Subject: a one-litre glass kettle

Hello,

We sell tea and teaware, mostly to people in student rooms and holiday cabins. We want a cordless electric glass kettle: a jug that lifts off a power base, for boiling water and for brewing lemon, ginger and herbs in plain view. We expect to sell 100,000 a year.

Many of these rooms have a 5 A limiter with a lamp on it. The kettle must stay under 4.5 A on 230 V mains, even when they run a tenth high. At 230 V, a litre at 15 °C should boil within ten minutes. One setting stops at the boil; another keeps boiling until told to stop. It must never start by itself, whether it is set back on its base or the mains return. Started empty, it must shut off and work again once cool, with a second safeguard behind the first.

Please mark 0.4, 0.7 and 1.0 litre, with 30 mm from the top mark to the pouring opening. A litre should pour in 12 seconds without wetting the lid, and pieces over 10 mm should stay behind. The hand that holds the jug opens the lid, to 60 degrees or more, with at most 15 N. The mouth should be 95 mm or wider for cleaning, and fingers need 25 mm behind the grip. The jug must find its base at any angle, and from 8 mm off centre.

It stands on a wet tray of 230 by 170 mm, under a shelf at 250 mm, and weighs at most 1.25 kg empty, with base and cord. It needs a CEE 7/7 plug and must meet EN 60335-1 and 60335-2-15, including standing on a 10 degree slope.

The cost aim is 15 euros ex works. We understand that you have presses, moulding, die casting, machining, welding, painting and assembly, and the usual suppliers of glass, rubber, wire parts, electronics, plating and heating parts.

Kind regards,
Purchasing, teaware

# The design

### Amps, minutes and millimetres

The limiter and the clock set the heater. A 1,000 W heater draws 1,000 / 230 × 1.1 = 4.8 A on high mains, which is too much. An 800 W heater draws 3.8 A. Heating a litre by 85 K takes 356 kJ and the glass about 20 kJ more, so 376 kJ / 800 W = 470 s, or 7.8 minutes before losses.

The full jug weighs about 2 kg. I take 20 N for lifting and 60 N for a snatch.

The mass limit keeps walls thin: 2.5 mm glass and 0.5 mm steel bands. With 4 mm glass and 1 mm bands the kettle would gain about 320 g and reach 1.37 kg.

### Options weighed

| Choice | Taken | Alternative | Why it loses |
|---|---|---|---|
| Jug width | 136 mm | 120 mm | A litre stands 96 mm deep instead of 74, so the kettle is 247 mm high, 3 mm under the shelf |
| Heater | under a metal floor | coil in the water | Fruit cooks onto it, and it is in the way of a cleaning hand |
| Floor joint | adhesive bed | gasket and clamp ring | A blown lip is uneven, and the ring adds parts and cost |
| Boil control | probe and controller | bimetal steam switch | Left on, it heats again when the mains return |
| Controller's place | in the jug | in the base | The probe would need two more contacts in a turning coupler |
| Handle | fixed at band and housing | at the 30 mm band only | 20 N × 111 mm gives 74 N over 30 mm, but 19 N over the 119 mm between the fixings |

### A metal floor in blown glass

The floor dish is 123 mm across. It passes the 125 mm neck and overlaps the glass's 106 mm hole by 8.5 mm all round. A 3 mm bed of silicone takes up the uneven lip and the difference in expansion.

Under the dish are a 2 mm aluminium spreader, 82 mm across, and a horseshoe heater, both brazed on. The heat flow is 800 W / 52.8 cm² = 15 W/cm².

The coupler hangs from three studs on the dish, and the bottom cover screws to the coupler. Tightening the cover brings the housing's six ribs up against the glass, and any squeeze presses the dish onto its bed. Water presses the same way, so neither load pulls the bond open.

### A control that forgets

A three-position knob turns 55 degrees each way from Off. Its switch carries only the 5 V supply of a relay's coil, so Off opens the relay whatever the controller does. The controller heats only after it has seen Off, so docking or returning mains start nothing. A thermistor in the steam, under the lid, ends the automatic setting.

### Started empty

Two bimetal cut-outs, one in each pole, open at 125 °C. A flat spring presses them on the spreader. They close again when cool, but the controller still waits for Off. Behind them is a 229 °C fuse. I estimate 180 to 210 °C at the fuse in a dry start. Such a fuse may open 10 K early, at 219 °C, so its survival isn't shown: the cut-outs' lag needs a test, and if the fuse gets too hot, they must open sooner or sit nearer the heater.

### Lifting, opening and pouring

The upper band is bonded to the neck over 6.5 mm of height. A snatch loads that bond with 60 N / (π × 130 × 6.5 mm²) = 0.02 MPa on average, and about three times that at the handle, where the load hangs. Whether hot, wet silicone holds this for the kettle's life has to be tested before release. The handle's lower screw sits in a slot with 1 mm of play each way, for the scatter of the glass.

The lid hinges in the handle's head. Its weight (47 N mm) and a spring (28 N mm) close it. The thumb presses 9.9 mm behind the pin, so it starts to move at 75 / 9.9 = 7.6 N.

Ten openings, 280 mm² together, feed the spout, and the widest is 5.5 mm. Five slots without the cross bars would give 310 mm², but they would reach 17 mm from corner to corner and let a thin slice through edgeways. The 110 mm mouth lies 6 mm toward the handle, which leaves a 17.5 mm rim on the spout side to dam the pour.

### Finding the base

The base's post is 23.4 mm across, and the jug's 45 degree funnel opens to 43 mm. It catches the post from 9.8 mm aside. Ring contacts work at any angle, and the earth sleeve stands 5 mm higher than the other contacts, so earth makes first.

### Pieces, materials and processes

At 100,000 a year, dies and moulds pay for themselves.

| Pieces | Material | Process and what it asks |
|---|---|---|
| Upper band, floor dish, lid disc | 304, 0.4 to 0.6 mm | Blanked and drawn; rounded corners, the band's holes pierced afterwards |
| Spout | 304, 0.5 mm | Pressed; open shape with a flange to weld |
| Lower band | 304, 0.5 mm | Strip, rolled and butt-welded under the handle |
| Heat spreader | 3003 brazing sheet | Blanked in one stroke |
| Cut-out spring, fuse clip | 301, 0.4 and 0.3 mm | Stamped; wide bends in the clip |
| Base, housing, bottom cover | flame-retardant PP | Moulded; walls near 2 mm, draft |
| Handle, its cover, lid top, liner | PP | Moulded; slides for the handle and its cover |
| Thumb lever; cord clamp | PA6-GF30; PA6 V0 | Moulded |
| Bezel; knob | ABS V0; ABS | Moulded; knob chrome plated |
| Knob face | aluminium 5052 | Blanked, anodised |
| Lid spring | 301 wire, 0.8 mm | Coiled |
| Control board | FR4 | Etched and soldered; its relay and controller aren't drawn |

The cost aim decides the lower band. A rolled strip of the band's own height wastes little, while a drawn shell would need its whole floor cut out.

### Bought in

Glass, heater, cut-outs, fuse, coupler and connector, 5 V supply module, rotary switch, probe, cord with plug, adhesive and fasteners are standard or supplier's parts. Their faces fix the seats around them.

### Order of assembly

1. Weld the studs to the dish, braze on spreader and heater, and polish.
2. Weld spout and studs to the upper band; fit the probe.
3. Bond the dish into the glass from above, then the band on the neck.
4. Fit cut-outs, fuse, spring, spacers and coupler.
5. Offer up the housing with lower band and switch; fix the handle.
6. Connect the leads through the open bottom and close the cover.
7. Pin the lid, snap on the handle cover and press on the knob.
8. Set the jug on the base, which is wired and closed first.

### Against the brief

| Target | Verdict |
|---|---|
| Under 4.5 A | Met: 3.8 A at 253 V |
| Litre in 10 minutes | To be tested; 7.8 before losses |
| Two settings, no self-start | To be tested with the controller's program |
| Dry start, second safeguard | To be tested |
| Marks | Lines met: 0.40, 0.70 and 1.02 litre, but their figures aren't in the model yet and must be added to the glass; in even steps of 21.5 mm the lower two would hold 0.44 and 0.73, and the lowest would miss by a tenth, so it stands 40 ml / 135 cm² = 3 mm lower, and the middle one 2.5 mm |
| 30 mm above the top mark | Met: 34.5 mm |
| Litre in 12 s, dry lid | Time to be tested; I estimate 9 s through 310 mm² of open slots, so 9 × 310 / 280 = 10 s past the cross bars. Dry lid missed in a faster pour, which comes over the rim |
| Pieces over 10 mm stay | Met, for thin slices too: no opening is over 9.7 mm from corner to corner |
| Lid 60 degrees, 15 N | Angle met, 70; force to be tested, estimated at 8 to 12 N before catch and seal are added |
| Mouth 95 mm | Met: 110 mm, and 106 mm past the probe |
| Finger room 25 mm | Met: 26 mm at the top of the grip, 37 mm at the bottom; with the grip 3 mm nearer the jug, its top 15 mm would miss, with 23 mm |
| Any angle, 8 mm off centre | Met: 9.8 mm |
| 230 × 170 × 250 mm | Met with the handle along the tray: 207 × 151 × 225 mm |
| 1.25 kg | Met: 1.05 kg |
| CEE 7/7 plug | Met by the bought plug |
| Wet tray, EN 60335 | To be tested |
| 10 degree slope | To be tested; with the centre of gravity 7 mm off the axis, and 1.2 mm more as the water runs to the low side, the feet allow it (27.5 − 8.2) / tan 10° = 109 mm up, and I estimate 105. That is too close, so four feet must stand evenly on the same circle, which allows 174 mm |
| 15 euros | Not costed, which must be done before tooling; served by the rolled band, bonded floor and standard coupler, while the lid's catch and seal add to it |

The model's lid has no latch or gasket, so a safe pour is missed, and the release for tooling waits for it: a full jug tipped at once to 70 degrees puts an estimated 36 N mm on it, against 44 that hold it. A faster pour comes over the rim. Either can scald, so the lid must get a catch that snaps open under the thumb's push and a soft seal round its liner, open by the hinge to let air in. The 15 N leave 15 × 9.9 − 75 = 73 N mm for both. How the catch's hold and the seal's squeeze share that has to be worked out; then the thumb's force must be tested, and that the lid still falls shut into the catch.

I accept these weak spots. The bonded floor can't be replaced. The aluminium-to-stainless braze needs proving.

design.py (build123d, millimetres) builds the pieces and their assembly, and ends with product, the parts list, where each made piece names the folder of its shop programs. Its other words: bodies: what moves as one, the first standing still; joins: how the copies of a body hold; joints: a tree, each at 0 in the pose drawn; holds_by: the pair that keeps a setting, or hand, or load; stops: copies that meet at the end of a range; springs: their two ends; cables: drawn only; order: each copy with the way it comes from, and how far; show: about six seconds of the product at work; comes_out: pulls right out; in_place: wound, tied or threaded where it sits; carries: the load of its use; yearly: how many are made in a year; spec: the ratings, loads, sizes and flows of such a product; turn: leaves its place by turning. Part 1 of 2:

FILE: design.py
from functools import cache
from math import cos, degrees, radians, sin, sqrt, tan

from build123d import *


wall, sheet, draft = 2, 0.5, 0.5
m4_clear, pilot, screw_clear, boss_d = 4.5, 2.3, 3.2, 6  # holes and bosses for M4 and 2.9 mm screws
slope = tan(radians(draft))

# Power base
foot_h, tub_r, step_z, base_r, base_h = 1.5, 64, 11.5, 68, 15.5
floor_z, ceiling_z, base_flange_r = foot_h + wall, base_h - wall, base_r - wall - 0.5
base_screw_r, base_seat_z, foot_r, base_drain_r, rest_r = 50, 4.2, 55, 24, 10
base_screws, base_drains, feet = (list(PolarLocations(r, 3, start)) for r, start in ((base_screw_r, 30), (base_drain_r, 30), (foot_r, 120)))
connector_w, connector_h, post_d, post_h, mound_r, mound_h = 32, 8, 23.4, 18.5, 21, 5
poles, contact_z, earth_lead, base_tab_z = {"Live": -9, "Earth": 0, "Neutral": 5}, 26.5, 5, 9.5  # x of each contact, and so its radius
tab_l, lug_reach = 6, 13  # a 4.8 mm tab, and how far its insulated push-on lug stands beyond it
cord_d, clamp_y, clamp_z, clamp_pitch, clamp_w = 6.5, 42, 9.3, 14, 7

# Jug
cover_z, lip_z, band_r, ring_z, ring_top, ring_r = 17, 20.5, 66.5, 69, 73.5, 67
band_z = cover_z + wall + 0.5
glass_z, glass_r, glass_corner, marks, mark_angle = 71.5, 68, 8, (106, 128, 152), 8
glass_t, glass_hole_r, neck_r, neck_top, shoulder_h = 2.5, 53, 65, 185, 4.5
collar_z, rim_z, rim_corner = 176.5, 206.5, 2
mouth_r, mouth_x, flat_x, flat_z = 55, 6, 66, 182  # the mouth lies back from the spout, so that the rim dams the pour
spout_tip, spout_z, spout_lean, spout_half, spout_nose, spout_low, spout_lap_r = 81, 203, 37.5, 55, 11, 180, 37.5
strainer_bars, strainer_bar, strainer_apex, strainer_low, strainer_rung, strainer_top = (-18.5, -13.5, -9.75, -3.25, 3.25, 9.75, 13.5, 18.5), 1, 183, 186.5, 194.5, 202.5

# Heater floor
dish_r, well_r, well_depth = 61.5, 42, 3
bond_t, dish_t, spreader_r, spreader_t, heater_r, heater_gap = 3, 0.6, 41, 2, 35.5, 50
stud_r, stud_hole, stud_clear, earth_y, strip_t, fuse_offset, fuse_d = 25, 6, 4.3, 3, 0.3, 11, 5
cutout_r, cutout_d, cutout_flats, cutout_h, cutout_press, leaf_t = 19, 14.6, 12.6, 11, 0.3, 0.4
washer_t, toothed_t, nut_h, lug_t, spacer_l, band_tab_z = 0.5, 1, 3.2, 0.8, 30, 24  # a toothed washer's teeth overlap, so it stands twice its sheet
dish_z = glass_z + glass_t + bond_t
plate_z = dish_z - well_depth - spreader_t
coupler_z = plate_z - washer_t - nut_h - leaf_t - spacer_l
coupler_r, coupler_ear, funnel_r, tower_r, tower_z, coupler_pitch = 16.5, 2.5, 21.5, 34, 25.5, 9
ear_z = coupler_z - coupler_ear
studs, towers = (list(PolarLocations(r, 3, 90)) for r in (stud_r, tower_r))
cutouts = list(PolarLocations(cutout_r, 2, 30, 240))

# Knob and board
knob_z, knob_d, knob_y, knob_l, face_d, flutes, pointer_r, pointer_d = 41.5, 24, 83, 16, 20.5, 60, 8.2, 2
bezel_d, bezel_y, dot_r, dot_d, knob_step = 30, 69, 18, 2.2, 55
panel_y, bezel_hole, bezel_floor, peg_r = 62.5, 28, 1.5, 8
shaft_d, shaft_flat, shaft_l, bush_d, bush_l = 6, 4.5, 20, 9, 8  # 6 mm flatted shaft in an M9 x 0.75 bush
board_r, board_half, board_chord, board_z, board_t, board_turn = 60, 51, 21, 27, 1.6, -60
board_holes, module_at = [(-46, 26), (46, 26)], (-1.5, 45)
board_pads = {"live": (-24, 31), "neutral": (-24.3, 37.2), "heat": (-16, 24.5), "sensor": (22, 49), "return": (24, 49), "auto": (26, 26), "common": (28, 26), "manual": (30, 26)}

# Handle: each line of its side view is given by (below the top, inside the back, above the underside, upper radius, lower radius)
handle_w, handle_top, back_x, back_lean, heel_x, heel_z, arm_rise = 24, 208.5, 109.5, 8, 72.5, 61.5, 24
outer_line, seam_line, finger_line = (0, 0, 0, 3, 13), (10.5, 5, 3.7, 9, 10), (32, 16.5, 16, 4, 8)
grip_round, blend, seam_x, foot_seam_x, seam_round, spine_w, spine_r, tail_z = 10.5, 2.5, 69.5, 73.5, 2, 31, 71.5, 47.5
spine_t, head_stud_y, head_stud_z, tail_screw_z, tail_play, wire_z = 1.8, 4.5, 186.5, 67.5, 1, 60
sensor_z, sensor_hole, shelf_z, shelf_t, hook_w, hook_t, barb = 198.5, 7, 191, 2.6, 5, 2, 0.8
cover_ribs = (100, 130, 160)
hooks = ((179.8, 115), (73, 105))  # height of the catch, root

# Lid
lid_r, lid_h, disc_r, disc_t, disc_sink = 65.5, 5, 33.5, 0.4, 1.5
lid_t, arm_t, arm_sink, liner_r, liner_drop, lid_bead, fold_w, fold_l, lever_screws = 2, 3.2, 1, mouth_r - 1, 4.5, 0.7, 5, 2.5, (44, 53)
lever_w, lever_tip, lever_knee, lever_climb, hump_r, hump_x, hump_z, slot_end = 14, 38.5, 73, 52, 21, 78.5, 206, 102.5
pivot_x, pivot_z, pin_d, pin_l, hub_r, heel_rise, lid_open = 75.5, 203, 3, 20, 4.5, 5, 70
wire_d, coil_r, coil_pitch, coils, spring_legs, leg_rise, spring_preload = 0.8, 2.6, 0.82, 10.25, (11.5, 24), 4.8, 70
slot_half, lever_arm_z = lever_w / 2 + 0.6, rim_z + lid_h - arm_sink - pivot_z

SUB, COMMON = Mode.SUBTRACT, Mode.INTERSECT


def outline(*points):
    """A flat face through corners (u, v) or (u, v, radius)."""
    face = Face(Wire.make_polygon([p[:2] for p in points]))
    for u, v, radius in (p for p in points if len(p) > 2):
        face = face.fillet_2d(radius, [face.vertices().sort_by_distance((u, v, 0))[0]])
    return face


def beside(points, t):
    """The line that runs t to the left of points."""
    ways = [(Vector(b[:2]) - Vector(a[:2])).normalized() for a, b in zip(points, points[1:])]
    line = []
    for p, a, b in zip(points, ways[:1] + ways, ways + ways[-1:]):
        q = Vector(p[:2]) + Vector(-a.Y - b.Y, a.X + b.X) * (t / (1 + a.dot(b)))
        line.append((q.X, q.Y, *(r - t * (1 if a.cross(b).Z > 0 else -1) for r in p[2:])))
    return line


def skin(points, t):
    """The corners of a wall t thick, left of points."""
    return [*points, *beside(points, t)[::-1]]


def turned(*points, angle=360):
    """A solid about Z from corners (radius, height); a part turn starts at +Y."""
    return Solid.revolve(Plane.YZ * outline(*points), angle, Axis.Z)


def post(d, z0, z1, taper=0):
    """A round post, d across at z0, that narrows toward z1 by the taper in degrees."""
    return turned((0, z0), (d / 2, z0), (d / 2 - abs(z1 - z0) * tan(radians(taper)), z1), (0, z1))


def slab(face, y0, y1):
    """A side view (x, z) drawn out from y0 to y1."""
    return Solid.extrude(Pos(0, y0) * (Plane.XZ * face), (0, y1 - y0, 0))


def block(x0, x1, y0, y1, z0, z1):
    return Solid.make_box(x1 - x0, y1 - y0, z1 - z0, Plane((x0, y0, z0)))


def wedge(x0, x1, half, z0=0, z1=250):
    """A block along X, 2 x half wide at x0, that narrows toward x1 by the draft."""
    end = half - abs(x1 - x0) * slope
    return Solid.extrude(Pos(0, 0, z0) * outline((x0, -half), (x1, -end), (x1, end), (x0, half)), (0, 0, z1 - z0))


def oblong(w, h, r, z, x0, x1):
    """A bar along X, w wide and h high about the height z, with corners of radius r."""
    corners = [(u * w / 2, z + v * h / 2, r) for u, v in ((-1, -1), (1, -1), (1, 1), (-1, 1))]
    return Solid.extrude(Plane.YZ.offset(x0) * outline(*corners), (x1 - x0, 0, 0))


def along_x(z, y=0):
    return Pos(0, y, z) * Rot(0, 90, 0)


knob_axis = Pos(0, 0, knob_z) * Rot(90, 0, 0)
hinge = Pos(pivot_x, 0, pivot_z)
head_studs = [along_x(head_stud_z, y) for y in (-head_stud_y, head_stud_y)]


# ---- Power base

def make_base_top():
    bore, crown, crown_r = post_d / 2 + 0.2, base_h + mound_h, mound_r - mound_h
    with BuildPart() as top:  # the cone round the post sheds water
        add(turned((bore, crown), (crown_r, crown, 2), (mound_r, base_h, 2), (base_r - 0.2, base_h, 1), (base_r, step_z), (base_r - wall, step_z), (base_r - wall - 0.1, ceiling_z, 0.5),
                   (mound_r - 0.8, ceiling_z), (crown_r - 0.8, crown - wall), (bore + 1.4, crown - wall), (bore + 1.3, ceiling_z), (bore + 0.1, ceiling_z)))
        with Locations(*base_screws):  # screw bosses
            add(post(boss_d, ceiling_z, base_seat_z + wall, 1))
            add(post(pilot, base_seat_z, ceiling_z + 0.7), mode=SUB)
    return top.part


def cord_notch():
    r = cord_d / 2 + 0.2
    return slab(outline((-r, floor_z + 0.2, 3), (r, floor_z + 0.2, 3), (r + 0.3, base_h), (-r - 0.3, base_h)), tub_r - 4, base_r)


def make_base_tub():
    with BuildPart() as tub:
        add(turned((0, foot_h), (tub_r - 0.2, foot_h, 1.5), (tub_r, step_z), (base_flange_r, step_z), (base_flange_r, ceiling_z), (tub_r - wall, ceiling_z), (tub_r - wall - 0.2, floor_z, 0.5), (0, floor_z)))
        with BuildSketch(Plane.XY.offset(floor_z)):  # fence round the connector, open for the lugs
            RectangleRounded(connector_w + 3.2, connector_w + 3.2, 2)
            Rectangle(connector_w + 0.4, connector_w + 0.4, mode=SUB)
            Rectangle(connector_w + 4, connector_w - 7, mode=SUB)
        extrude(amount=3)
        add(turned(*skin([(rest_r, ceiling_z - connector_h), (rest_r, floor_z)], 1.4)))  # ring that it rests on
        with Locations(*base_screws):  # screw seats
            add(post(10, floor_z, base_seat_z + wall, 2))
            add(post(6.4, foot_h, base_seat_z, 2), mode=SUB)
            add(post(screw_clear, foot_h, ceiling_z), mode=SUB)
        with Locations(*feet):  # holes for the feet
            add(post(5, foot_h, floor_z), mode=SUB)
        with Locations(*base_drains):  # drains
            add(post(3, foot_h, floor_z), mode=SUB)
        with Locations((-clamp_pitch / 2, clamp_y), (clamp_pitch / 2, clamp_y)):  # bosses of the cord clamp
            add(post(5, floor_z, clamp_z, 1))
            add(post(1.8, floor_z - 0.8, clamp_z), mode=SUB)
        with Locations((0, clamp_y - 2), (0, clamp_y + 2)):  # ribs that bite the cord
            add(block(-3, 3, -0.6, 0.6, floor_z, floor_z + 0.8))
        add(cord_notch(), mode=SUB)
    return tub.part


def make_cord_clamp():
    with BuildPart() as clamp:
        with BuildSketch():
            SlotCenterToCenter(clamp_pitch, clamp_w)
            with GridLocations(clamp_pitch, 0, 2, 1):
                Circle(1.2, mode=SUB)
        extrude(amount=wall)
        add(slab(outline((-4.7, wall), (4.7, wall), (3.3, wall + 1.4), (-3.3, wall + 1.4)), -clamp_w / 2, clamp_w / 2))
    return clamp.part


def contact_ring(x, half, z0, z1):
    """A ring of radius x, or the pin in the middle."""
    inner, outer = (abs(x) - half, abs(x) + half) if x else (0, half + 1)
    return turned((inner, z0), (outer, z0), (outer, z1), (inner, z1))


def make_base_contact():  # with its 4.8 mm tab
    with BuildPart() as contact:
        add(block(-connector_w / 2 - tab_l, 2, -0.4, 0.4, base_tab_z - 2.4, base_tab_z + 2.4))
        add(block(-1, 1, -0.4, 0.4, base_tab_z, contact_z))
    return contact.part


def make_earth_socket():  # a sprung sleeve round the earth pin, so that earth makes first and breaks last
    with BuildPart() as earth:
        add(Rot(0, 0, 180) * make_base_contact())
        add(contact_ring(0, 0.8, contact_z - 1, contact_z + earth_lead))
        add(contact_ring(0, 0.33, contact_z, contact_z + earth_lead), mode=SUB)
        add(post(3.4, contact_z + earth_lead, contact_z + earth_lead - 1.5, 20), mode=SUB)
    return earth.part


base_contacts = [Pos(0, poles[name]) for name in ("Live", "Neutral")]


def make_connector():
    with BuildPart() as connector:
        add(block(-connector_w / 2, connector_w / 2, -connector_w / 2, connector_w / 2, ceiling_z - connector_h, ceiling_z))
        add(turned((0, ceiling_z), (post_d / 2, ceiling_z), (post_d / 2, base_h + post_h, 1), (0, base_h + post_h)))
        for x in poles.values():
            add(contact_ring(x, 0.8, contact_z - 1, base_h + post_h), mode=SUB)
        add([make_earth_socket(), *[p * make_base_contact() for p in base_contacts]], mode=SUB)
    return connector.part


def make_foot():
    with BuildPart() as foot:
        add(turned((0, 0), (5, 0, 0.8), (5, foot_h), (2.5, foot_h), (2.5, floor_z), (3.1, floor_z), (2, floor_z + 2), (0, floor_z + 2)))
    return foot.part


def make_plug():  # CEE 7/7
    with BuildPart() as plug:
        add(turned((0, 0), (18.5, 0, 1), (18.5, 18, 2), (12, 30, 6), (6, 42, 4), (5, 55), (0, 55)))
        with GridLocations(19, 0, 2, 1):
            add(post(4.8, 0, -19))
    return plug.part


# ---- Vessel

def make_glass():
    shoulder = collar_z - glass_z + shoulder_h * (band_r - sheet - neck_r) / (glass_r - neck_r)  # seats and centres the upper band's edge
    with BuildPart() as glass:
        add(turned(*skin([(glass_hole_r, 0), (glass_r, 0, glass_corner), (glass_r, shoulder - shoulder_h, 5), (neck_r, shoulder, 1.5), (neck_r, neck_top - glass_z)], glass_t)))
        for z in marks:
            add(Rot(0, 0, 180 - mark_angle / 2) * Pos(0, 0, z - glass_z) * turned((glass_r - 0.3, -0.4), (glass_r + 1, -0.4), (glass_r + 1, 0.4), (glass_r - 0.3, 0.4), angle=mark_angle), mode=SUB)
    return glass.part


def strainer_slot(y0, y1, z0, z1):
    """The corners (y, z) of an opening; together the openings fill the V of the spout."""
    low = lambda y: max(z0, strainer_apex + abs(y))
    return [(y, z - rim_z, 0.6) for y, z in ((y0, z1), (y0, low(y0)), (y1, low(y1)), (y1, z1))]


strainer_spans = [(a + strainer_bar / 2, b - strainer_bar / 2) for a, b in zip(strainer_bars, strainer_bars[1:])]
strainer_rows = [(strainer_low, strainer_rung - strainer_bar / 2), (strainer_rung + strainer_bar / 2, strainer_top)]  # a cross bar parts the three tall slots, so that no opening is over 10 mm from corner to corner
strainer = [strainer_slot(*span, strainer_low, strainer_top) for span in strainer_spans[:2] + strainer_spans[-2:]] + [strainer_slot(*span, *row) for span in strainer_spans[2:-2] for row in strainer_rows]


def band_form(t, low):
    """The upper band as a solid, t inside its face, from low up to its rim at z = 0."""
    r, x, z = band_r - t, flat_x - t, flat_z - rim_z
    with BuildPart() as form:
        add(turned((0, low), (r, low), (r, -t, rim_corner - t), (0, -t)))
        add(slab(outline((x + 1, z - 3), (x, z), (x, -t, rim_corner - t), (60, -t), (60, 1), (x + 1, 1)), -20, 20), mode=SUB)  # flat for the handle's studs and the sensor
    return form.part


def make_upper_band():
    with BuildPart() as band:
        add(band_form(0, collar_z - rim_z))
        add(band_form(sheet, collar_z - rim_z), mode=SUB)
        add(Pos(mouth_x, 0) * post(2 * mouth_r, -1, 1), mode=SUB)
        for slot in strainer:
            extrude(Plane.YZ.offset(-70) * outline(*slot), 15, dir=(1, 0, 0), mode=SUB)
        add(along_x(sensor_z - rim_z) * post(sensor_hole, 60, 70), mode=SUB)  # for the steam sensor
    return band.part


def make_rim_bond():  # the adhesive between neck and band
    with BuildPart() as bond:
        add(Pos(0, 0, rim_z) * band_form(sheet, collar_z + 2 - rim_z))
        add(post(2 * neck_r, collar_z, neck_top), mode=SUB)
        split(bisect_by=Plane.XY.offset(neck_top), keep=Keep.BOTTOM)
    return bond.part


def spout_form(lift):
    """The band with the spout's nose on it, grown by lift; z = 0 is the spout's rim."""
    apex = spout_nose / sin(radians(spout_half)) - spout_nose + sheet
    tip = Pos(-spout_tip, 0, 0) * Rot(0, -spout_lean, 0) * Pos(sheet - apex + (sheet - lift) / sin(radians(spout_half)), 0, -60)
    with BuildPart() as form:
        reach = 30 * tan(radians(spout_half))
        extrude(tip * outline((0, 0, spout_nose - sheet + lift), (30, -reach), (30, reach)), 100, dir=(Rot(0, -spout_lean, 0) * Pos(0, 0, 1)).position)
        add(block(-100, -50, -33, 33, -32, 1), mode=COMMON)
        add(post(2 * (band_r + lift), -40, 1))
        seam = [e for e in form.edges() if e.geom_type not in (GeomType.LINE, GeomType.CIRCLE) and abs(sqrt((e @ 0.5).X ** 2 + (e @ 0.5).Y ** 2) - band_r - lift) < 0.01 and (e @ 0.5).Z < 0.9]
        fillet(seam, 6 - lift)
    return form.part


def make_spout():
    with BuildPart() as spout:
        add(spout_form(sheet))
        add(spout_form(0), mode=SUB)
        add(along_x(spout_low - spout_z + spout_lap_r) * post(2 * spout_lap_r, -40, -100), mode=COMMON)
        split(bisect_by=Plane.XY, keep=Keep.BOTTOM)
    return spout.part


dish_line = [(0, -well_depth), (well_r + 1, -well_depth, 3), (well_r + 4, 0, 2.5), (dish_r - 1.8, 0, 1.5), (dish_r + 3.6, -3.6)]


def make_dish():
    with BuildPart() as dish:
        add(turned(*skin(dish_line, dish_t)))
        add(post(2 * dish_r, -10, 10), mode=COMMON)
    return dish.part


def make_floor_bond():  # the bed of adhesive under the dish's rim; it takes up the scatter of the blown lip
    with BuildPart() as bond:
        add(Pos(0, 0, dish_z) * turned((glass_hole_r + 0.5, 0), *dish_line[-2:], (dish_line[-1][0], -5), (glass_hole_r + 0.5, -5)))
        add(turned((0, glass_z + glass_t), (glass_r - glass_t, glass_z + glass_t, glass_corner - glass_t), (glass_r - glass_t, 90), (0, 90)), mode=COMMON)
        add(post(2 * dish_r, glass_z, 90), mode=COMMON)
    return bond.part


spreader_holes = [(s.position.X, s.position.Y) for s in studs] + [(0, -stud_r), (0, earth_y)]  # for the coupler, the fuse clip and the earth


def make_spreader():
    with BuildPart() as spreader:
        with BuildSketch():
            Circle(spreader_r)
            with Locations(*spreader_holes):
                Circle(stud_hole / 2, mode=SUB)
        extrude(amount=spreader_t)
    return spreader.part


heater_ends = [Rot(0, 0, 90 + side * (heater_gap / 2 - 9)) * Pos(heater_r, 0, -3.5) for side in (-1, 1)]


def make_heater():
    with BuildPart() as heater:
        add(Rot(0, 0, heater_gap / 2) * turned((heater_r - 4, 0), (heater_r - 4, -7, 3.5), (heater_r + 4, -7, 3.5), (heater_r + 4, 0), angle=360 - heater_gap))
        with Locations(*heater_ends):  # cold pins with 4.8 mm tabs
            add(Rot(90, 0, 0) * post(2, -0.4, 0.4))
            add(block(-2.4, 2.4, -0.4, 0.4, -7, 1))
        for end, side in zip(heater_ends, (-1, 1)):
            add(end * Rot(90, 0, 0) * post(2, 0, -side * 7))
    return heater.part


def cutout_corners(gap):
    """The section of a cut-out's body, round with two flats."""
    r, x = cutout_d / 2 + gap, cutout_flats / 2 + gap
    y = sqrt(r**2 - x**2)
    return [(x, -y), (x, y), (0, r**2 / y, r - 0.05), (-x, y), (-x, -y), (0, -r**2 / y, r - 0.05)]


def make_cutout():  # 16 mm snap-disc thermostat, on heat paste
    with BuildPart() as cutout:
        extrude(outline(*cutout_corners(0)), cutout_h, dir=(0, 0, -1))
        add(post(16, 0, -washer_t - nut_h - cutout_press))
        with Locations(*[(0, y, -cutout_h - tab_l / 2) for y in (-5, 5)]):  # 4.8 mm tabs
            Box(4.8, 0.8, tab_l)
    return cutout.part


leaf_side = [(r * cos(radians(a)), r * sin(radians(a)), corner) for r, a, corner in ((20.5, -36, 2), (28.5, -42, 2), (31.5, -30, 6), (31.5, 30, 10))]
leaf_corners = [(0, 19, 3), *leaf_side, (0, 31.5, 10), *[(-x, y, r) for x, y, r in leaf_side[::-1]]]


def make_cutout_spring():  # spans three studs, keys both cut-outs and presses them on the spreader; drawn free, into their caps
    with BuildPart() as leaf:
        with BuildSketch():
            add(outline(*leaf_corners))
            with Locations(*studs):
                Circle(stud_clear / 2, mode=SUB)
            with Locations(*cutouts):
                add(outline(*cutout_corners(0.15)), mode=SUB)
        extrude(amount=leaf_t)
    return leaf.part


def make_fuse():  # in its glass-fibre sleeve
    with BuildPart() as fuse:
        add(turned((0, -12), (0.8, -12), (0.8, -8), (fuse_d / 2, -7), (fuse_d / 2, 7), (0.8, 8), (0.8, 12), (0, 12)))
    return fuse.part


clip_w, clip_r, clip_lip, clip_h = 9, 6 * strip_t, 60, fuse_d - 0.35  # drawn free, lower than the fuse that it presses
clip_line = [(-5, 0), (fuse_offset - fuse_d / 2, 0, clip_r + strip_t), (fuse_offset - fuse_d / 2, clip_h, clip_r), (fuse_offset + 1.8, clip_h, clip_r), (fuse_offset + 1.8 + 3 * cos(radians(clip_lip)), clip_h - 3 * sin(radians(clip_lip)))]


def make_fuse_clip():
    with BuildPart() as clip:
        add(slab(outline(*skin(clip_line, strip_t)), -clip_w / 2, clip_w / 2))
        add(post(stud_clear, 0, strip_t), mode=SUB)
    return clip.part


def make_grommet():
    r = sensor_hole / 2
    with BuildPart() as grommet:
        add(turned((1.8, -2), (r + 0.3, -2), (r + 1, -sheet - 0.15), (r + 0.1, -sheet - 0.15), (r + 0.1, 0), (r + 1, 0), (r + 1, 1.5), (1.8, 1.5)))
    return grommet.part

def make_sensor():  # its bead catches behind the grommet
    with BuildPart() as sensor:
        add(turned((0, -9), (2, -9, 1.5), (2, -4), (2.5, -2.5), (2.5, -2), (2, -2), (2, 1.5), (3.5, 1.5), (3.5, 2.3), (2, 2.3), (2, 4), (0, 4)))
    return sensor.part


# ---- Lower housing

housing_r = band_r - sheet - 0.4
gutter_z, kerb_r, kerb_z, kerb_t = glass_z - 1, glass_hole_r - 0.7, ring_top + 1.5, 1.4  # the kerb stands over the ring, so spills and weeps run outward
tail_boss_x, drain_y, drain_w, glass_rests = 56, 7.5, 3, 6


def plug_window():  # passes the sensor's 5.8 x 4.5 plug
    return oblong(7, 5.4, 0.8, wire_z, 60, 70)

def make_housing():
    fall = (ring_z - band_z) * slope
    with BuildPart() as housing:
        add(turned((0, band_z), (housing_r - fall, band_z), (housing_r, ring_z), (0, ring_z)))
        add(block(-40, 40, -70, -panel_y, 0, ring_z), mode=SUB)
        add(turned((0, ring_z), (ring_r, ring_z), (ring_r - 0.1, ring_top, 0.5), (ring_r - 1.1, ring_top), (ring_r - 1.6, gutter_z, 1), (kerb_r + 0.1, gutter_z, 0.5), (kerb_r, kerb_z), (0, kerb_z)))
        room = post(2 * (housing_r - fall - 1.6), band_z, gutter_z - wall, draft)
        add(room.split(Plane((0, wall - panel_y, knob_z), z_dir=(0, 1, -slope))), mode=SUB)  # flat behind the switch
        add(post(2 * (kerb_r - kerb_t), gutter_z - wall, kerb_z, 1), mode=SUB)
        with PolarLocations(0, glass_rests, 30):  # ribs that the glass stands on, over the gutter's floor
            add(block(glass_hole_r + 2, glass_r - glass_corner + 2, -0.75, 0.75, gutter_z, glass_z))
        with GridLocations(0, 2 * drain_y, 1, 2):  # notches that drain the gutter behind the spine
            add(block(60, 70, -drain_w / 2, drain_w / 2, gutter_z, ring_top), mode=SUB)
        boss = outline((-3, tail_screw_z - 3, 2.8), (3, tail_screw_z - 3, 2.8), (3.1, gutter_z - 0.5), (-3.1, gutter_z - 0.5))
        extrude(Plane.YZ.offset(tail_boss_x) * boss, ring_r - tail_boss_x, dir=(1, 0, 0))  # boss for the handle's screw
        add(along_x(tail_screw_z) * post(pilot + 0.1, ring_r, tail_boss_x + 1.5, draft), mode=SUB)
        add(plug_window(), mode=SUB)
        extrude(Plane.YZ.offset(-70) * outline((-4, band_z), (4, band_z), (3.7, band_tab_z + 9, 2), (-3.7, band_tab_z + 9, 2)), 10, dir=(1, 0, 0), mode=SUB)  # slot for the earth tab
        add(knob_axis * post(bush_d + 0.3, 58, 70), mode=SUB)
        add(knob_axis * Pos(0, -peg_r) * post(2.8, 58, 70), mode=SUB)
    return housing.part


notch_w, notch_z = 8, 56.5
band_mid = band_r - sheet / 2
dots = [(dot_r * sin(radians(k * knob_step)), dot_r * cos(radians(k * knob_step))) for k in (-1, 0, 1)]


def make_lower_band():
    with BuildPart() as band:
        add(Rot(0, 0, 0.02 - 90) * turned((band_r - sheet, band_z), (band_r, band_z), (band_r, ring_z), (band_r - sheet, ring_z), angle=359.96))  # seam under the handle
        add(block(60, 70, -notch_w / 2, notch_w / 2, notch_z, ring_z), mode=SUB)
        add(knob_axis * Solid.make_loft([Wire.make_ellipse(y * tan(bezel_hole / 2 / band_mid), bezel_hole / 2, Plane.XY.offset(y)) for y in (60, 70)]), mode=SUB)  # punched flat, so it flares
        with Locations(*[Rot(0, 0, degrees(x / band_mid)) * knob_axis * Pos(0, z) for x, z in dots]):  # the three marks are punched, and the black housing shows through
            add(post(dot_d, 55, 70), mode=SUB)
    return band.part


rib_h, vent_r, vent_l, vents = 4, 60, 12, 6


def funnel(r):
    """The point at radius r of the 45 degree funnel that leads the base's post into the coupler."""
    return r, cover_z + funnel_r - r


def make_bottom_cover():
    top, (bore, throat) = cover_z + wall, funnel(coupler_r + 0.3)
    with BuildPart() as cover:
        add(turned((bore, throat), (funnel_r, cover_z, 2), (56, cover_z), (56.2, base_h), (57.6, base_h), (57.8, cover_z), (base_r - 0.1, cover_z, 1), (base_r, lip_z - 0.5), (base_r - 0.5, lip_z),
                   (band_r + 0.4, lip_z), (band_r + 0.4, band_z), (62, band_z), (61, top), (funnel_r + 0.8, top), (bore + 0.8, throat + wall), (bore, throat + wall)))
        rib = slab(outline((bore + 1, throat + 1), (funnel_r, top), (vent_r - 1, top), (vent_r - 1, top + 1), (vent_r - 7, top + rib_h), (bore + 1, top + rib_h)), -1, 1)
        with PolarLocations(0, vents, 180 / vents):  # ribs
            add(rib & Rot(0, -90, 0) * wedge(top, top + rib_h, 0.65, -70, 0))
        with Locations(*towers):  # screw towers
            add(post(10.2, top, tower_z, 1))
            add(post(6.4, cover_z, tower_z - wall, 1), mode=SUB)
            add(post(screw_clear, cover_z, tower_z), mode=SUB)
        with PolarLocations(vent_r, vents):  # drains and vents
            add(block(-0.8, 0.8, -vent_l / 2, vent_l / 2, cover_z, band_z), mode=SUB)
        with Locations(*[Rot(0, 0, board_turn) * Pos(hole) for hole in board_holes]):  # bosses for the board
            add(post(boss_d, top, board_z, 1))
            add(post(pilot, top - 0.6, board_z), mode=SUB)
    return cover.part


coupler_roof, coupler_tab_z = base_h + post_h + 0.5, coupler_z + 1.5
coupler_tabs = {name: k * coupler_pitch for k, name in enumerate(poles, -1)}


def make_jug_contact(name):  # with its 4.8 mm tab
    x, tab, z0, z1 = poles[name], coupler_tabs[name], coupler_tab_z - 0.4, coupler_tab_z + 0.4
    with BuildPart() as contact:
        add(contact_ring(x, 0.3, contact_z, coupler_roof + 1))
        add(block(x - 0.4, x + 0.4, -1, 1, coupler_roof + 0.5, z1))
        add(block(min(x - 0.4, tab - 2.4), tab + 2.4, -1, 1, z0, z1))
        add(block(tab - 2.4, tab + 2.4, -coupler_r - tab_l, 0, z0, z1))
    return contact.part


def make_coupler():
    bore, mouth = post_d / 2 + 0.2, funnel(coupler_r - 0.5)
    with BuildPart() as coupler:
        add(turned(mouth, (coupler_r, mouth[1]), (coupler_r, coupler_z), (0, coupler_z), (0, coupler_roof), (bore, coupler_roof), funnel(bore)))
        add(block(-coupler_pitch - 4, coupler_pitch + 4, -coupler_r, 4, ear_z, coupler_z + 4))
        with BuildSketch(Plane.XY.offset(ear_z)):
            with Locations(*studs):
                SlotCenterToCenter(2 * (tower_r - stud_r), 9)
                Circle(m4_clear / 2, mode=SUB)
        extrude(amount=coupler_ear)
        with Locations(*towers):  # bosses for the bottom cover's screws
            add(post(boss_d + 0.4, tower_z, ear_z))
            add(post(pilot + 0.1, tower_z, ear_z), mode=SUB)
        add([make_jug_contact(name) for name in poles], mode=SUB)
    return coupler.part


def make_supply_module():
    with BuildPart() as module:
        Box(34, 20, 15, align=(Align.CENTER, Align.CENTER, Align.MIN))
    return module.part


def make_board():
    with BuildPart() as board:
        with BuildSketch():
            Circle(board_r)
            split(bisect_by=Plane.ZX.offset(board_chord))
            Rectangle(2 * board_half, 2 * board_r, mode=COMMON)
            with Locations(*board_holes):
                Circle(1.6, mode=SUB)
            with Locations(*[board_pads[name] for name in ("live", "neutral", "heat")]):
                Circle(1.25 / 2, mode=SUB)
        extrude(amount=board_t)
    return board.part


# ---- Knob: z runs along its axis, out of the jug

switch_tabs = [(-7, -6), (0, -6), (7, -6)]  # Auto, common, Manual


def make_switch():  # carries only the relay coil's 5 V and 40 mA
    with BuildPart() as switch:
        add(block(-11, 11, -11, 11, -14, -0.5))
        add(post(13, -0.5, 0))
        add(post(bush_d, 0, bush_l))
        add(Pos(0, -peg_r) * post(2.5, -0.5, 3))
        add(post(shaft_d + 0.1, -6, bush_l), mode=SUB)
        add(post(9.1, -8, -6), mode=SUB)
        with Locations(*switch_tabs):  # solder tags
            add(block(-1, 1, -0.25, 0.25, -18, -14))
    return switch.part


def flatted(d, z0, z1, taper=0):
    """A shaft or its socket, with the flat below."""
    flat = Plane((0, shaft_d - shaft_flat - d / 2, z0), z_dir=(0, 1, -tan(radians(taper))))
    return post(d, z0, z1, taper).split(flat)


def make_switch_shaft():
    with BuildPart() as shaft:
        add(post(9, -7.95, -6.05))
        add(post(shaft_d, -7, bush_l + 0.5))
        add(flatted(shaft_d, bush_l, shaft_l))
    return shaft.part


def bezel_saddle():
    return Pos(0, 0, -panel_y) * Rot(90, 0, 0) * post(2 * band_r + 0.1, -40, 40)


def make_bezel():
    bore, spigot = knob_d / 2 + 0.4, bezel_hole / 2 - 0.35
    with BuildPart() as bezel:
        add(turned((0, 0), (bezel_d / 2 + 0.05, 0), (bezel_d / 2 - 0.1, bezel_y - panel_y, 0.7), (0, bezel_y - panel_y)))
        add(bezel_saddle(), mode=SUB)
        add(post(2 * spigot, 5, 0, draft))
        add(post(2 * bore, bezel_y - panel_y, bezel_floor, 1), mode=SUB)
        add(post(bush_d + 0.3, 0, bezel_floor), mode=SUB)
        add(Pos(0, -peg_r) * post(2.8, 0, bezel_floor), mode=SUB)
    return bezel.part


face_t, hub_z, sleeve_z, sleeve_d = 0.5, 3, 6, shaft_d + 0.6
socket_z = panel_y - wall + shaft_l - knob_y + knob_l  # the shaft's end seats here


def make_knob():
    r = knob_d / 2
    star = outline(*[((r - 0.4 * (k % 2)) * cos(radians(k * 180 / flutes)), (r - 0.4 * (k % 2)) * sin(radians(k * 180 / flutes))) for k in range(2 * flutes)])
    with BuildPart() as knob:
        add(Solid.make_loft([star.outer_wire(), Pos(0, 0, knob_l - 1.5) * star.outer_wire().scale(0.98)], ruled=True))
        add(turned((0, knob_l - 1.5), (r - 0.7, knob_l - 1.5), (face_d / 2 + 0.55, knob_l), (face_d / 2 + 0.05, knob_l), (face_d / 2 + 0.05, knob_l - face_t), (0, knob_l - face_t)))
        add(post(knob_d - 4, 0, knob_l - face_t - wall, 1), mode=SUB)
        add(post(sleeve_d + 2 * wall + 0.2, knob_l - wall, hub_z, 1))
        add(flatted(sleeve_d + 0.12, hub_z, socket_z, draft), mode=SUB)  # for the spring sleeve of the 6 mm flatted shaft
        add(Pos(0, pointer_r) * post(pointer_d - 0.4, knob_l - 1, knob_l + 0.2))
    return knob.part


def make_knob_spring():  # a steel sleeve, drawn without its leaf on the shaft's flat and its barbs in the knob
    with BuildPart() as sleeve:
        add(flatted(sleeve_d, sleeve_z, socket_z - 0.5))
        add(flatted(shaft_d, hub_z, socket_z), mode=SUB)
    return sleeve.part


def make_knob_face():
    with BuildPart() as face:
        with BuildSketch():
            Circle(face_d / 2)
            with Locations((0, pointer_r)):
                Circle(pointer_d / 2, mode=SUB)
        extrude(amount=face_t)
    return face.part


# ---- Handle

def loop(below, inside, above, upper_r, lower_r, front=50):
    """A side view of the handle, set in from its top, back and underside."""
    lean, rise = tan(radians(back_lean)), tan(radians(arm_rise))
    back = lambda z: back_x - inside / cos(radians(back_lean)) + (handle_top - z) * lean
    under = lambda x: heel_z + above / cos(radians(arm_rise)) + (x - heel_x) * rise
    top, low = handle_top - below, under(back(0)) / (1 + lean * rise)
    return outline((front, top + 0.5), (back(top - 0.1), top - 0.1, upper_r), (back(low), low, lower_r), (front, under(front)))


def inset(line, t):
    return (*(v + t for v in line[:3]), *(max(r - t, 0.5) for r in line[3:]))


def rounded_grip(t):
    """The handle's bar, t inside its rounded inner face."""
    half = handle_w / 2 - t
    with BuildPart() as grip:
        add(slab(loop(-20, -20, -20, 5, 5), -half, half))
        hole = loop(*inset(finger_line, -t), front=40)
        add(slab(hole, -half, half), mode=SUB)
        fillet([e for e in grip.edges() if abs(abs((e @ 0.5).Y) - half) < 0.01 and hole.distance_to(((e @ 0.5).X, (e @ 0.5).Z, 0)) < 0.01], grip_round - t)
    return grip.part


@cache
def cover_side(gap):
    """The cover's side of the seam, with a gap."""
    keep = loop(*inset(seam_line, gap))
    view = outline((seam_x - gap, 150), (seam_x - gap, 230), (150, 230), (150, 40), (foot_seam_x - gap, 40), (foot_seam_x - gap, 150)) - keep
    view = view.face()
    for radius, corner in ((seam_round, (seam_x, handle_top - seam_line[0], 0)), (seam_round / 2, (foot_seam_x, heel_z + seam_line[2], 0))):
        view = view.fillet_2d(radius + gap, [view.vertices().sort_by_distance(corner)[0]])
    return slab(view, -20, 20)


def channel():  # the room in the handle for nuts, lever and hooks
    return rounded_grip(wall) & wedge(130, spine_r, handle_w / 2 - wall - 0.01, heel_z + wall + 0.3)


def jug_side(gap):
    """The jug's outside, as the spine follows it."""
    line = [(band_r, 0), (band_r, ring_z - tail_play - 1), (ring_r + 0.1, ring_z - tail_play - 0.3), (ring_r + 0.1, ring_top), (glass_r + 0.5, glass_z + glass_corner - 2), (glass_r + 0.5, collar_z - 2),
            (band_r, collar_z + 2), (band_r, rim_z), (band_r + 0.6, handle_top + 1), (band_r + 0.6, 250)]
    return turned((0, 0), *[(r + gap, z) for r, z in line], (0, 250))


def spine_hollow(grow):  # the way behind the spine for the sensor's leads, with two drains at its foot
    near, far = drain_y - drain_w / 2 - grow, drain_y + drain_w / 2 + grow
    side = [(near, tail_z + 3 - grow), (near, tail_z - 5), (far, tail_z - 5), (far, tail_z + 3 - grow), (spine_w / 2 - 2.3 + grow, tail_z + 3 - grow), (spine_w / 2 - 2.3 + grow, collar_z), (10.5 + grow, sensor_z - 3 + grow)]
    return Solid.extrude(Plane.YZ.offset(60) * outline(*side, *[(-y, z) for y, z in side[::-1]]), (15, 0, 0))


lever_heel = hump_x - pivot_x + sqrt(hump_r**2 - (pivot_z + heel_rise - hump_z) ** 2)


def lever_cheek():
    """The side view of the lever below its hump, about the pivot."""
    with BuildSketch() as cheek:
        Circle(hub_r)
        Polygon((-hub_r, 0), (1.5, 0.3 - hub_r), (lever_heel, heel_rise - 0.6), (lever_heel, heel_rise), (-hub_r, heel_rise), align=None)
    return cheek.sketch.face()


@cache
def make_handle():
    half, lug = spine_w / 2, lever_w / 2 + 0.3
    front = outline((0, tail_z), (half, tail_z + 0.3, 4), (half, 230), (-half, 230), (-half, tail_z + 0.3, 4))
    with BuildPart() as handle:
        add(turned((0, 0), (spine_r, 0), (spine_r, collar_z + 6, 100), (spine_r - 6, 240), (0, 240)) & block(55, 80, -25, 25, 0, 240))
        add(rounded_grip(0) & slab(loop(-15, *outer_line[1:], front=60), -20, 20))
        fillet([e for e in handle.edges(Select.NEW) if (e @ 0.5).X < spine_r + 0.1], blend)
        extrude(Plane.YZ.offset(55) * front, 90, dir=(1, 0, 0), mode=COMMON)
        fillet([e for e in handle.edges() if min((e @ 0).X, (e @ 1).X) > 56 and (abs((e @ 0.5).Y) > half - 0.1 or (e @ 0.5).Z < tail_z + 5)], 1.2)
        add(slab(outline((50, handle_top + 0.5), (back_x, handle_top - 0.1), (back_x, 250), (50, 250)), -20, 20), mode=SUB)
        add(cover_side(0.1), mode=SUB)
        add(channel(), mode=SUB)
        lug_view = outline((seam_x - 2, shelf_z + 1), (pivot_x + 5, shelf_z + 1.3), (pivot_x + 5, handle_top - wall - 0.1, 2.5), (seam_x - 2, handle_top - wall + 0.1))
        add(slab(lug_view, wall - handle_w / 2, handle_w / 2 - wall) - wedge(90, 60, lug + 0.2))  # hinge lugs, which stand on the shelf
        add(jug_side(0.1), mode=SUB)
        add(post(2 * (spine_r - spine_t), 0, 250) & spine_hollow(0), mode=SUB)
        shelf = outline((spine_r - 1, shelf_z), (pivot_x + 5, shelf_z + 0.2), (pivot_x + 5, shelf_z + shelf_t), (spine_r - 1, shelf_z + shelf_t + 0.2))
        add(slab(shelf - Pos(pivot_x, pivot_z) * Rot(0, 0, -lid_open) * lever_cheek(), -10.5, 10.5) - wedge(90, pivot_x - coil_r - wire_d / 2, lever_w / 2 - wall - 0.2))  # stops the lever and seats the spring
        add(hinge * Rot(90, 0, 0) * post(pin_d, -half, half), mode=SUB)
        for place in head_studs:  # seats of the nuts: they bear on the band's flat, round each stud's flange
            add(place * post(7.8, spine_r, flat_x, 1))
            add(place * post(5, flat_x, flat_x + 1.2), mode=SUB)
            add(place * post(3.4, 60, spine_r), mode=SUB)
        add(oblong(boss_d + 0.4, boss_d + 0.4 + 2 * tail_play, 3, tail_screw_z, ring_r, spine_r))  # seat of the screw, slotted for the scatter of the glass
        add(oblong(screw_clear, screw_clear + 2 * tail_play, 1.5, tail_screw_z, 60, spine_r), mode=SUB)
        add(along_x(sensor_z) * post(sensor_hole + 2.4, 60, spine_r + 0.5), mode=SUB)
        for z, _ in hooks:  # windows for the cover's hooks
            add(block(60, spine_r + 0.1, -hook_w / 2 - 0.2, hook_w / 2 + 0.2, z, z + hook_t + 0.3), mode=SUB)
    return handle.part


catch_x = spine_r - spine_t - 0.15


def hook(z, root):
    """The side view of a hook of the cover: its barb catches behind the spine's wall."""
    barbed = [(catch_x - 2, 0.5), (catch_x - 0.3, -barb), (catch_x, -barb), (catch_x, 0), (spine_r + 2, 0), (spine_r + 4, -barb), (root, -barb - 0.4)]
    plain = [(root, hook_t), (spine_r, hook_t - 0.5), (catch_x - 2, hook_t - 0.8)]
    return outline(*[(x, z + h) for x, h in barbed + plain])


def release_slot():  # a blade put up here frees the lower hook, and the cover then lifts off the upper one
    return wedge(foot_seam_x - 1, foot_seam_x + 4, 2, tail_z, tail_screw_z)


@cache
def make_handle_cover():
    half = handle_w / 2
    with BuildPart() as cover:
        add(slab(loop(*outer_line), -half, half))
        fillet([e for e in cover.edges() if abs(abs((e @ 0.5).Y) - half) < 0.01 and (e @ 0.5).X > 51], 1.8)
        add(cover_side(0), mode=COMMON)
        add(slab(loop(*inset(outer_line, wall - 0.2)), -half, half) & wedge(seam_x - 1, 130, half - wall + 0.35), mode=SUB)
        add(wedge(seam_x - 1, slot_end, slot_half, pivot_z), mode=SUB)
        add(release_slot(), mode=SUB)
        for z, root in hooks:
            add(slab(hook(z, root) & loop(*inset(outer_line, 1)), -half, half) & wedge(root, 60, hook_w / 2 + 0.3))
        for z in cover_ribs:  # ribs that line it up with the handle
            back, w = back_x + (handle_top - z) * tan(radians(back_lean)), half - wall - 0.4
            side = [(back - 1.3, w + 1), (back - seam_line[1] + 0.3, w + 1), (back - seam_line[1] + 0.3, w), (back - seam_line[1] - 1, w), (back - seam_line[1] - 2, w - 1)]
            rib = Solid.extrude(Pos(0, 0, z - 1) * outline(*side, *[(x, -y) for x, y in side[::-1]]), (0, 0, 2))
            add(rib & slab(outline((back, z - 0.65), (back, z + 0.65), (back - 8, z + 0.5), (back - 8, z - 0.5)), -half, half))
    return cover.part


# ---- Lid: z = 0 is the rim of the upper band

well_z = lid_h - disc_sink


def lever_plan(gap, tip):
    half = lever_w / 2 + gap
    return outline((tip - gap, -half, 5 + gap), (tip + 70, -half), (tip + 70, half), (tip - gap, half, 5 + gap))


def make_lid_top():
    r = disc_r + 0.4
    with BuildPart() as lid:
        add(turned((0, well_z), (r, well_z), (r + 0.1, lid_h), (lid_r - 0.1, lid_h, 0.7), (lid_r, 0), (lid_r - wall, 0), (lid_r - wall - lid_bead, 0.6), (lid_r - wall - lid_bead, 1), (lid_r - wall, 1.3), (lid_r - wall, lid_h - lid_t), (r + 2.5, lid_h - lid_t), (r + 1, well_z - lid_t), (0, well_z - lid_t)))
        with PolarLocations(0, 4):  # slots for the disc's tabs
            add(block(r - 1.4, r - 0.2, -fold_w / 2 - 0.4, fold_w / 2 + 0.4, 0, well_z), mode=SUB)
        extrude(Pos(0, 0, lid_h - arm_sink) * lever_plan(0.15, lever_tip), arm_sink, dir=(0, 0, 1), mode=SUB)  # seat of the lever's arm
        with Locations(*[(x, 0) for x in lever_screws]):
            add(post(boss_d + 0.6, 0, lid_h), mode=SUB)
    return lid.part


def disc_line(tab):
    """The disc's outer face, from the end of its skirt or tab to its middle."""
    return [*tab, (disc_r, lid_h + 0.5, 1.3), (0, lid_h + 0.5)]


tab_z = well_z - lid_t - disc_t


def make_lid_disc(folded=True):
    tab = [(disc_r - fold_l - 0.9, tab_z), (disc_r, tab_z, 0.8)] if folded else [(disc_r, tab_z - fold_l - 0.2)]
    with BuildPart() as disc:
        add(turned(*skin(disc_line([(disc_r, well_z)]), disc_t)))
        with PolarLocations(0, 4):
            add(turned(*skin([*tab, (disc_r, well_z)], disc_t)) & block(0, 40, -fold_w / 2, fold_w / 2, -10, 10))
    return disc.part


def make_lid_liner():
    top = lid_h - lid_t
    with BuildPart() as liner:
        add(turned((0, 1.35), (lid_r - wall - 0.05, 1.35), (lid_r - wall - 0.05, top - 0.7), (lid_r - wall - 0.6, top), (0, top)))
        with Locations((mouth_x, 0)):
            add(turned((0, -liner_drop), (liner_r - 0.2, -liner_drop, 2.5), (liner_r, 1.35), (0, 1.35)))
            add(turned((0, lid_t - liner_drop), (liner_r - lid_t - 0.2, lid_t - liner_drop, 0.7), (liner_r - lid_t, top), (0, top)), mode=SUB)
        with Locations(*[(x, 0) for x in lever_screws]):
            add(post(screw_clear, -liner_drop, 0), mode=SUB)
        add(Pos(mouth_x + liner_r - 5.5, 9) * post(2, -liner_drop, 0), mode=SUB)  # by the hinge: drains the open lid, and stays dry in a pour
    return liner.part


def lever_view(t):
    """The side view of the lever's hump and arm about the pivot, t inside its face."""
    arm, knee, r = lever_arm_z + arm_t - t, lever_knee - pivot_x + t * tan(radians(lever_climb / 2)), hump_r - t
    with BuildSketch() as view:
        with Locations((hump_x - pivot_x, hump_z - pivot_z)):
            Circle(r)
        Polygon((-10, arm), (knee, arm), (knee + 30, arm + 30 * tan(radians(lever_climb))), (30, heel_rise), (-10, heel_rise), align=None, mode=COMMON)
        Polygon((lever_tip - pivot_x, arm), (0, arm), (0, heel_rise), (lever_tip - pivot_x, heel_rise), align=None)
        fillet(view.vertices().sort_by(Axis.Y)[-1], 7 - t)
        fillet(view.vertices().sort_by_distance((knee, arm, 0))[0], 12 + t)
    return view.sketch.face()

@cache
def make_lever():
    half, arm_z, tip = lever_w / 2, lever_arm_z, lever_tip - pivot_x
    with BuildPart() as lever:
        add(slab(lever_view(0) - outline((-50, 0), (0.4 - hub_r, 0), (-hub_r, heel_rise), (-hub_r - 0.5, arm_z, 1.5), (-50, arm_z)), -half, half))
        extrude(lever_plan(0, tip), 30, dir=(0, 0, 1), mode=COMMON)
        rim = [e for f in lever.faces() if f.normal_at().Z > 0.1 for e in f.edges() if abs((e @ 0.5).Y) > 1 or (e @ 0.5).X < tip + 0.1]
        fillet(rim, 0.8)
        add(slab(lever_cheek(), -half, half) - block(-30, 30, wall - half, half - wall, -10, heel_rise))
        room = outline((wall - half - 0.15, -hub_r), (half - wall + 0.15, -hub_r), (half - wall - 0.15, 25), (wall - half + 0.15, 25))
        inside = slab(lever_view(wall) & outline((1.3 - hub_r, 0), (30, 0), (30, 30), (1.8 - hub_r, 30)), -half, half).fuse(block(-10, 30, -half, half, -10, heel_rise))
        add(inside & Solid.extrude(Plane.YZ.offset(-10) * room, (40, 0, 0)), mode=SUB)
        with GridLocations(0, lever_w - wall, 1, 2):  # the sides run on to the lid's edge
            add(block(lid_r + 0.5 - pivot_x, 1 - hub_r, -wall / 2, wall / 2, handle_top + 0.7 - pivot_z, arm_z + 1))
        add(Rot(90, 0, 0) * post(pin_d + 0.2, -half, half), mode=SUB)
        with Locations(*[(x - pivot_x, 0) for x in lever_screws]):  # screw bosses
            add(post(boss_d + 0.2, arm_z, rim_z + lid_t - liner_drop - pivot_z, 1))
            add(post(2.6, -3, arm_z + 1.6, draft + 0.1), mode=SUB)
    return lever.part


spring_half = coils * coil_pitch / 2
heel_leg = Rot(0, -leg_rise, 0) * along_x(coil_r, spring_half - 0.1)


def make_spring():
    with BuildPart() as spring:
        add(Rot(90, 0, 0) * turned((coil_r - wire_d / 2, -spring_half - wire_d / 2, 0.3), (coil_r + wire_d / 2, -spring_half - wire_d / 2, 0.3), (coil_r + wire_d / 2, spring_half + wire_d / 2, 0.3), (coil_r - wire_d / 2, spring_half + wire_d / 2, 0.3)))
        add(Pos(-coil_r, -spring_half + 0.1) * post(wire_d - 0.01, 0, -spring_legs[0]))
        add(heel_leg * post(wire_d - 0.01, 0, spring_legs[1]))
    return spring.part


# ---- Standard parts

def make_screw(d, length, head_d, head_h):
    with BuildPart() as screw:
        add(turned((0, -length), (d / 2, -length), (d / 2, 0), (head_d / 2, 0), (head_d / 2, head_h, head_h / 2), (0, head_h)))
    return screw.part


def make_nut(d, flats, height):
    with BuildPart() as nut:
        with BuildSketch():
            RegularPolygon(flats / 2, 6, major_radius=False)
            Circle(d / 2, mode=SUB)
        extrude(amount=height)
    return nut.part


def make_stud(d, length):
    with BuildPart() as stud:
        add(post(d + 1.5, 0, 0.8))
        add(post(d, 0, length))
    return stud.part


def make_washer(d, bore, t=washer_t):
    with BuildPart() as washer:
        add(post(d, 0, t))
        add(post(bore, 0, t), mode=SUB)
    return washer.part


def make_band_tab():  # 4.8 mm tab
    with BuildPart() as tab:
        add(slab(outline(*skin([(0, 7), (0, 0, 1), (9, 0)], sheet)), -2.4, 2.4))
    return tab.part


def make_earth_lug():
    with BuildPart() as lug:
        add(post(8, 0, lug_t))
        add(block(-2, 2, 0, 7, 0, lug_t))
        add(block(-2, 2, 6, 11, 0, 3))
        add(post(stud_clear, 0, lug_t), mode=SUB)
    return lug.part


def make_pin():
    with BuildPart() as pin:
        add(post(pin_d, 0, pin_l))
    return pin.part


down = Rot(180, 0, 0)
under_plate = Pos(0, 0, plate_z)
on_rim = Pos(0, 0, rim_z)
switch_at = knob_axis * Pos(0, 0, panel_y - wall)
board_at = Pos(0, 0, board_z) * Rot(0, 0, board_turn)
fuse_at = Pos(0, fuse_offset - stud_r, plate_z - fuse_d / 2)
earth_lug_at = under_plate * Pos(0, earth_y) * down
floor_washers = [under_plate * Pos(x, y, -t) * down for (x, y), t in zip(spreader_holes, (0, 0, 0, strip_t, lug_t))]
coupler_washers = [s * Pos(0, 0, ear_z) * down for s in studs]
band_tab_at = Pos(sheet + 0.04 - band_r, 0, band_tab_z)
plug_at = Pos(0, 135, 18.5) * Rot(0, 90, 0)

if __name__ == "__main__":
    screw, long_screw = (make_screw(2.9, length, 5.5, 2.4) for length in (9.5, 13))
    assembly = Compound(children=[
        make_base_tub(),  # Base tub-1
        make_base_top(),  # Base top-1
        make_connector(),  # Base connector-1
        *[p * make_base_contact() for p in base_contacts],  # Base contact
        make_earth_socket(),  # Earth socket-1
        Pos(0, clamp_y, clamp_z) * make_cord_clamp(),  # Cord clamp-1
        *[Pos(x, clamp_y, clamp_z + wall) * make_screw(2.2, 8, 4.2, 1.8) for x in (-clamp_pitch / 2, clamp_pitch / 2)],  # Clamp screw
        *[p * Pos(0, 0, base_seat_z) * down * screw for p in base_screws],  # Base screw
        *[p * make_foot() for p in feet],  # Foot
        plug_at * make_plug(),  # Plug-1
        Pos(0, 0, glass_z) * make_glass(),  # Glass body-1
        make_floor_bond(),  # Floor bond-1
        Pos(0, 0, dish_z) * make_dish(),  # Floor dish-1
        under_plate * make_spreader(),  # Heat spreader-1
        under_plate * make_heater(),  # Heater-1
        *[Pos(x, y, plate_z + spreader_t) * down * make_stud(4, 12) for x, y in spreader_holes[:4]],  # Floor stud
        Pos(0, earth_y, plate_z + spreader_t) * down * make_stud(4, 10),  # Earth stud-1
        earth_lug_at * make_earth_lug(),  # Earth lug-1
        floor_washers[4] * Pos(0, 0, toothed_t) * make_nut(4, 7, nut_h),  # Earth nut-1
        *[p * Pos(0, 0, t) * make_nut(4, 7, nut_h) for p, t in zip(floor_washers, (washer_t, washer_t, washer_t, toothed_t))],  # Floor nut
        *[under_plate * p * make_cutout() for p in cutouts],  # Boil-dry switch
        Pos(0, 0, coupler_z + spacer_l) * make_cutout_spring(),  # Cut-out spring-1
        fuse_at * Rot(0, 90, 0) * make_fuse(),  # Thermal fuse-1
        under_plate * Pos(0, -stud_r) * Rot(0, 0, 90) * down * make_fuse_clip(),  # Fuse clip-1
        *[p * make_washer(8, stud_clear) for p in floor_washers[:3]],  # Floor washer
        *[p * make_washer(8, stud_clear, toothed_t) for p in (*floor_washers[3:], *coupler_washers)],  # Toothed washer
        *[s * Pos(0, 0, coupler_z) * make_nut(4, 7, spacer_l) for s in studs],  # Spacer
        on_rim * make_upper_band(),  # Upper band-1
        make_rim_bond(),  # Rim bond-1
        Pos(0, 0, spout_z) * make_spout(),  # Spout-1
        *[p * Pos(0, 0, flat_x) * make_stud(3, 12) for p in head_studs],  # Handle stud
        along_x(sensor_z) * Pos(0, 0, flat_x) * make_grommet(),  # Sensor grommet-1
        along_x(sensor_z) * Pos(0, 0, flat_x) * make_sensor(),  # Steam sensor-1
        make_housing(),  # Housing-1
        make_lower_band(),  # Lower band-1
        band_tab_at * make_band_tab(),  # Band earth tab-1
        make_bottom_cover(),  # Bottom cover-1
        make_coupler(),  # Jug coupler-1
        make_jug_contact("Live"),  # Live ring-1
        make_jug_contact("Neutral"),  # Neutral ring-1
        make_jug_contact("Earth"),  # Earth pin-1
        *[p * Pos(0, 0, toothed_t) * make_screw(4, 10, 8, 3.1) for p in coupler_washers],  # Coupler screw
        *[p * Pos(0, 0, tower_z - wall) * down * screw for p in towers],  # Cover screw
        board_at * make_board(),  # Control board-1
        board_at * Pos(*module_at, board_t) * make_supply_module(),  # Supply module-1
        *[board_at * Pos(x, y, board_t) * screw for x, y in board_holes],  # Board screw
        switch_at * make_switch(),  # Mode switch-1
        switch_at * make_switch_shaft(),  # Switch shaft-1
        knob_axis * Pos(0, 0, panel_y) * make_bezel(),  # Bezel-1
        knob_axis * Pos(0, 0, panel_y + bezel_floor) * make_washer(14, bush_d + 0.2),  # Switch washer-1
        knob_axis * Pos(0, 0, panel_y + bezel_floor + washer_t) * make_nut(bush_d, 11, 2),  # Switch nut-1
        knob_axis * Pos(0, 0, knob_y - knob_l) * make_knob(),  # Knob-1
        knob_axis * Pos(0, 0, knob_y - knob_l) * make_knob_spring(),  # Knob spring-1
        knob_axis * Pos(0, 0, knob_y - face_t) * make_knob_face(),  # Knob face-1
        make_handle(),  # Handle-1
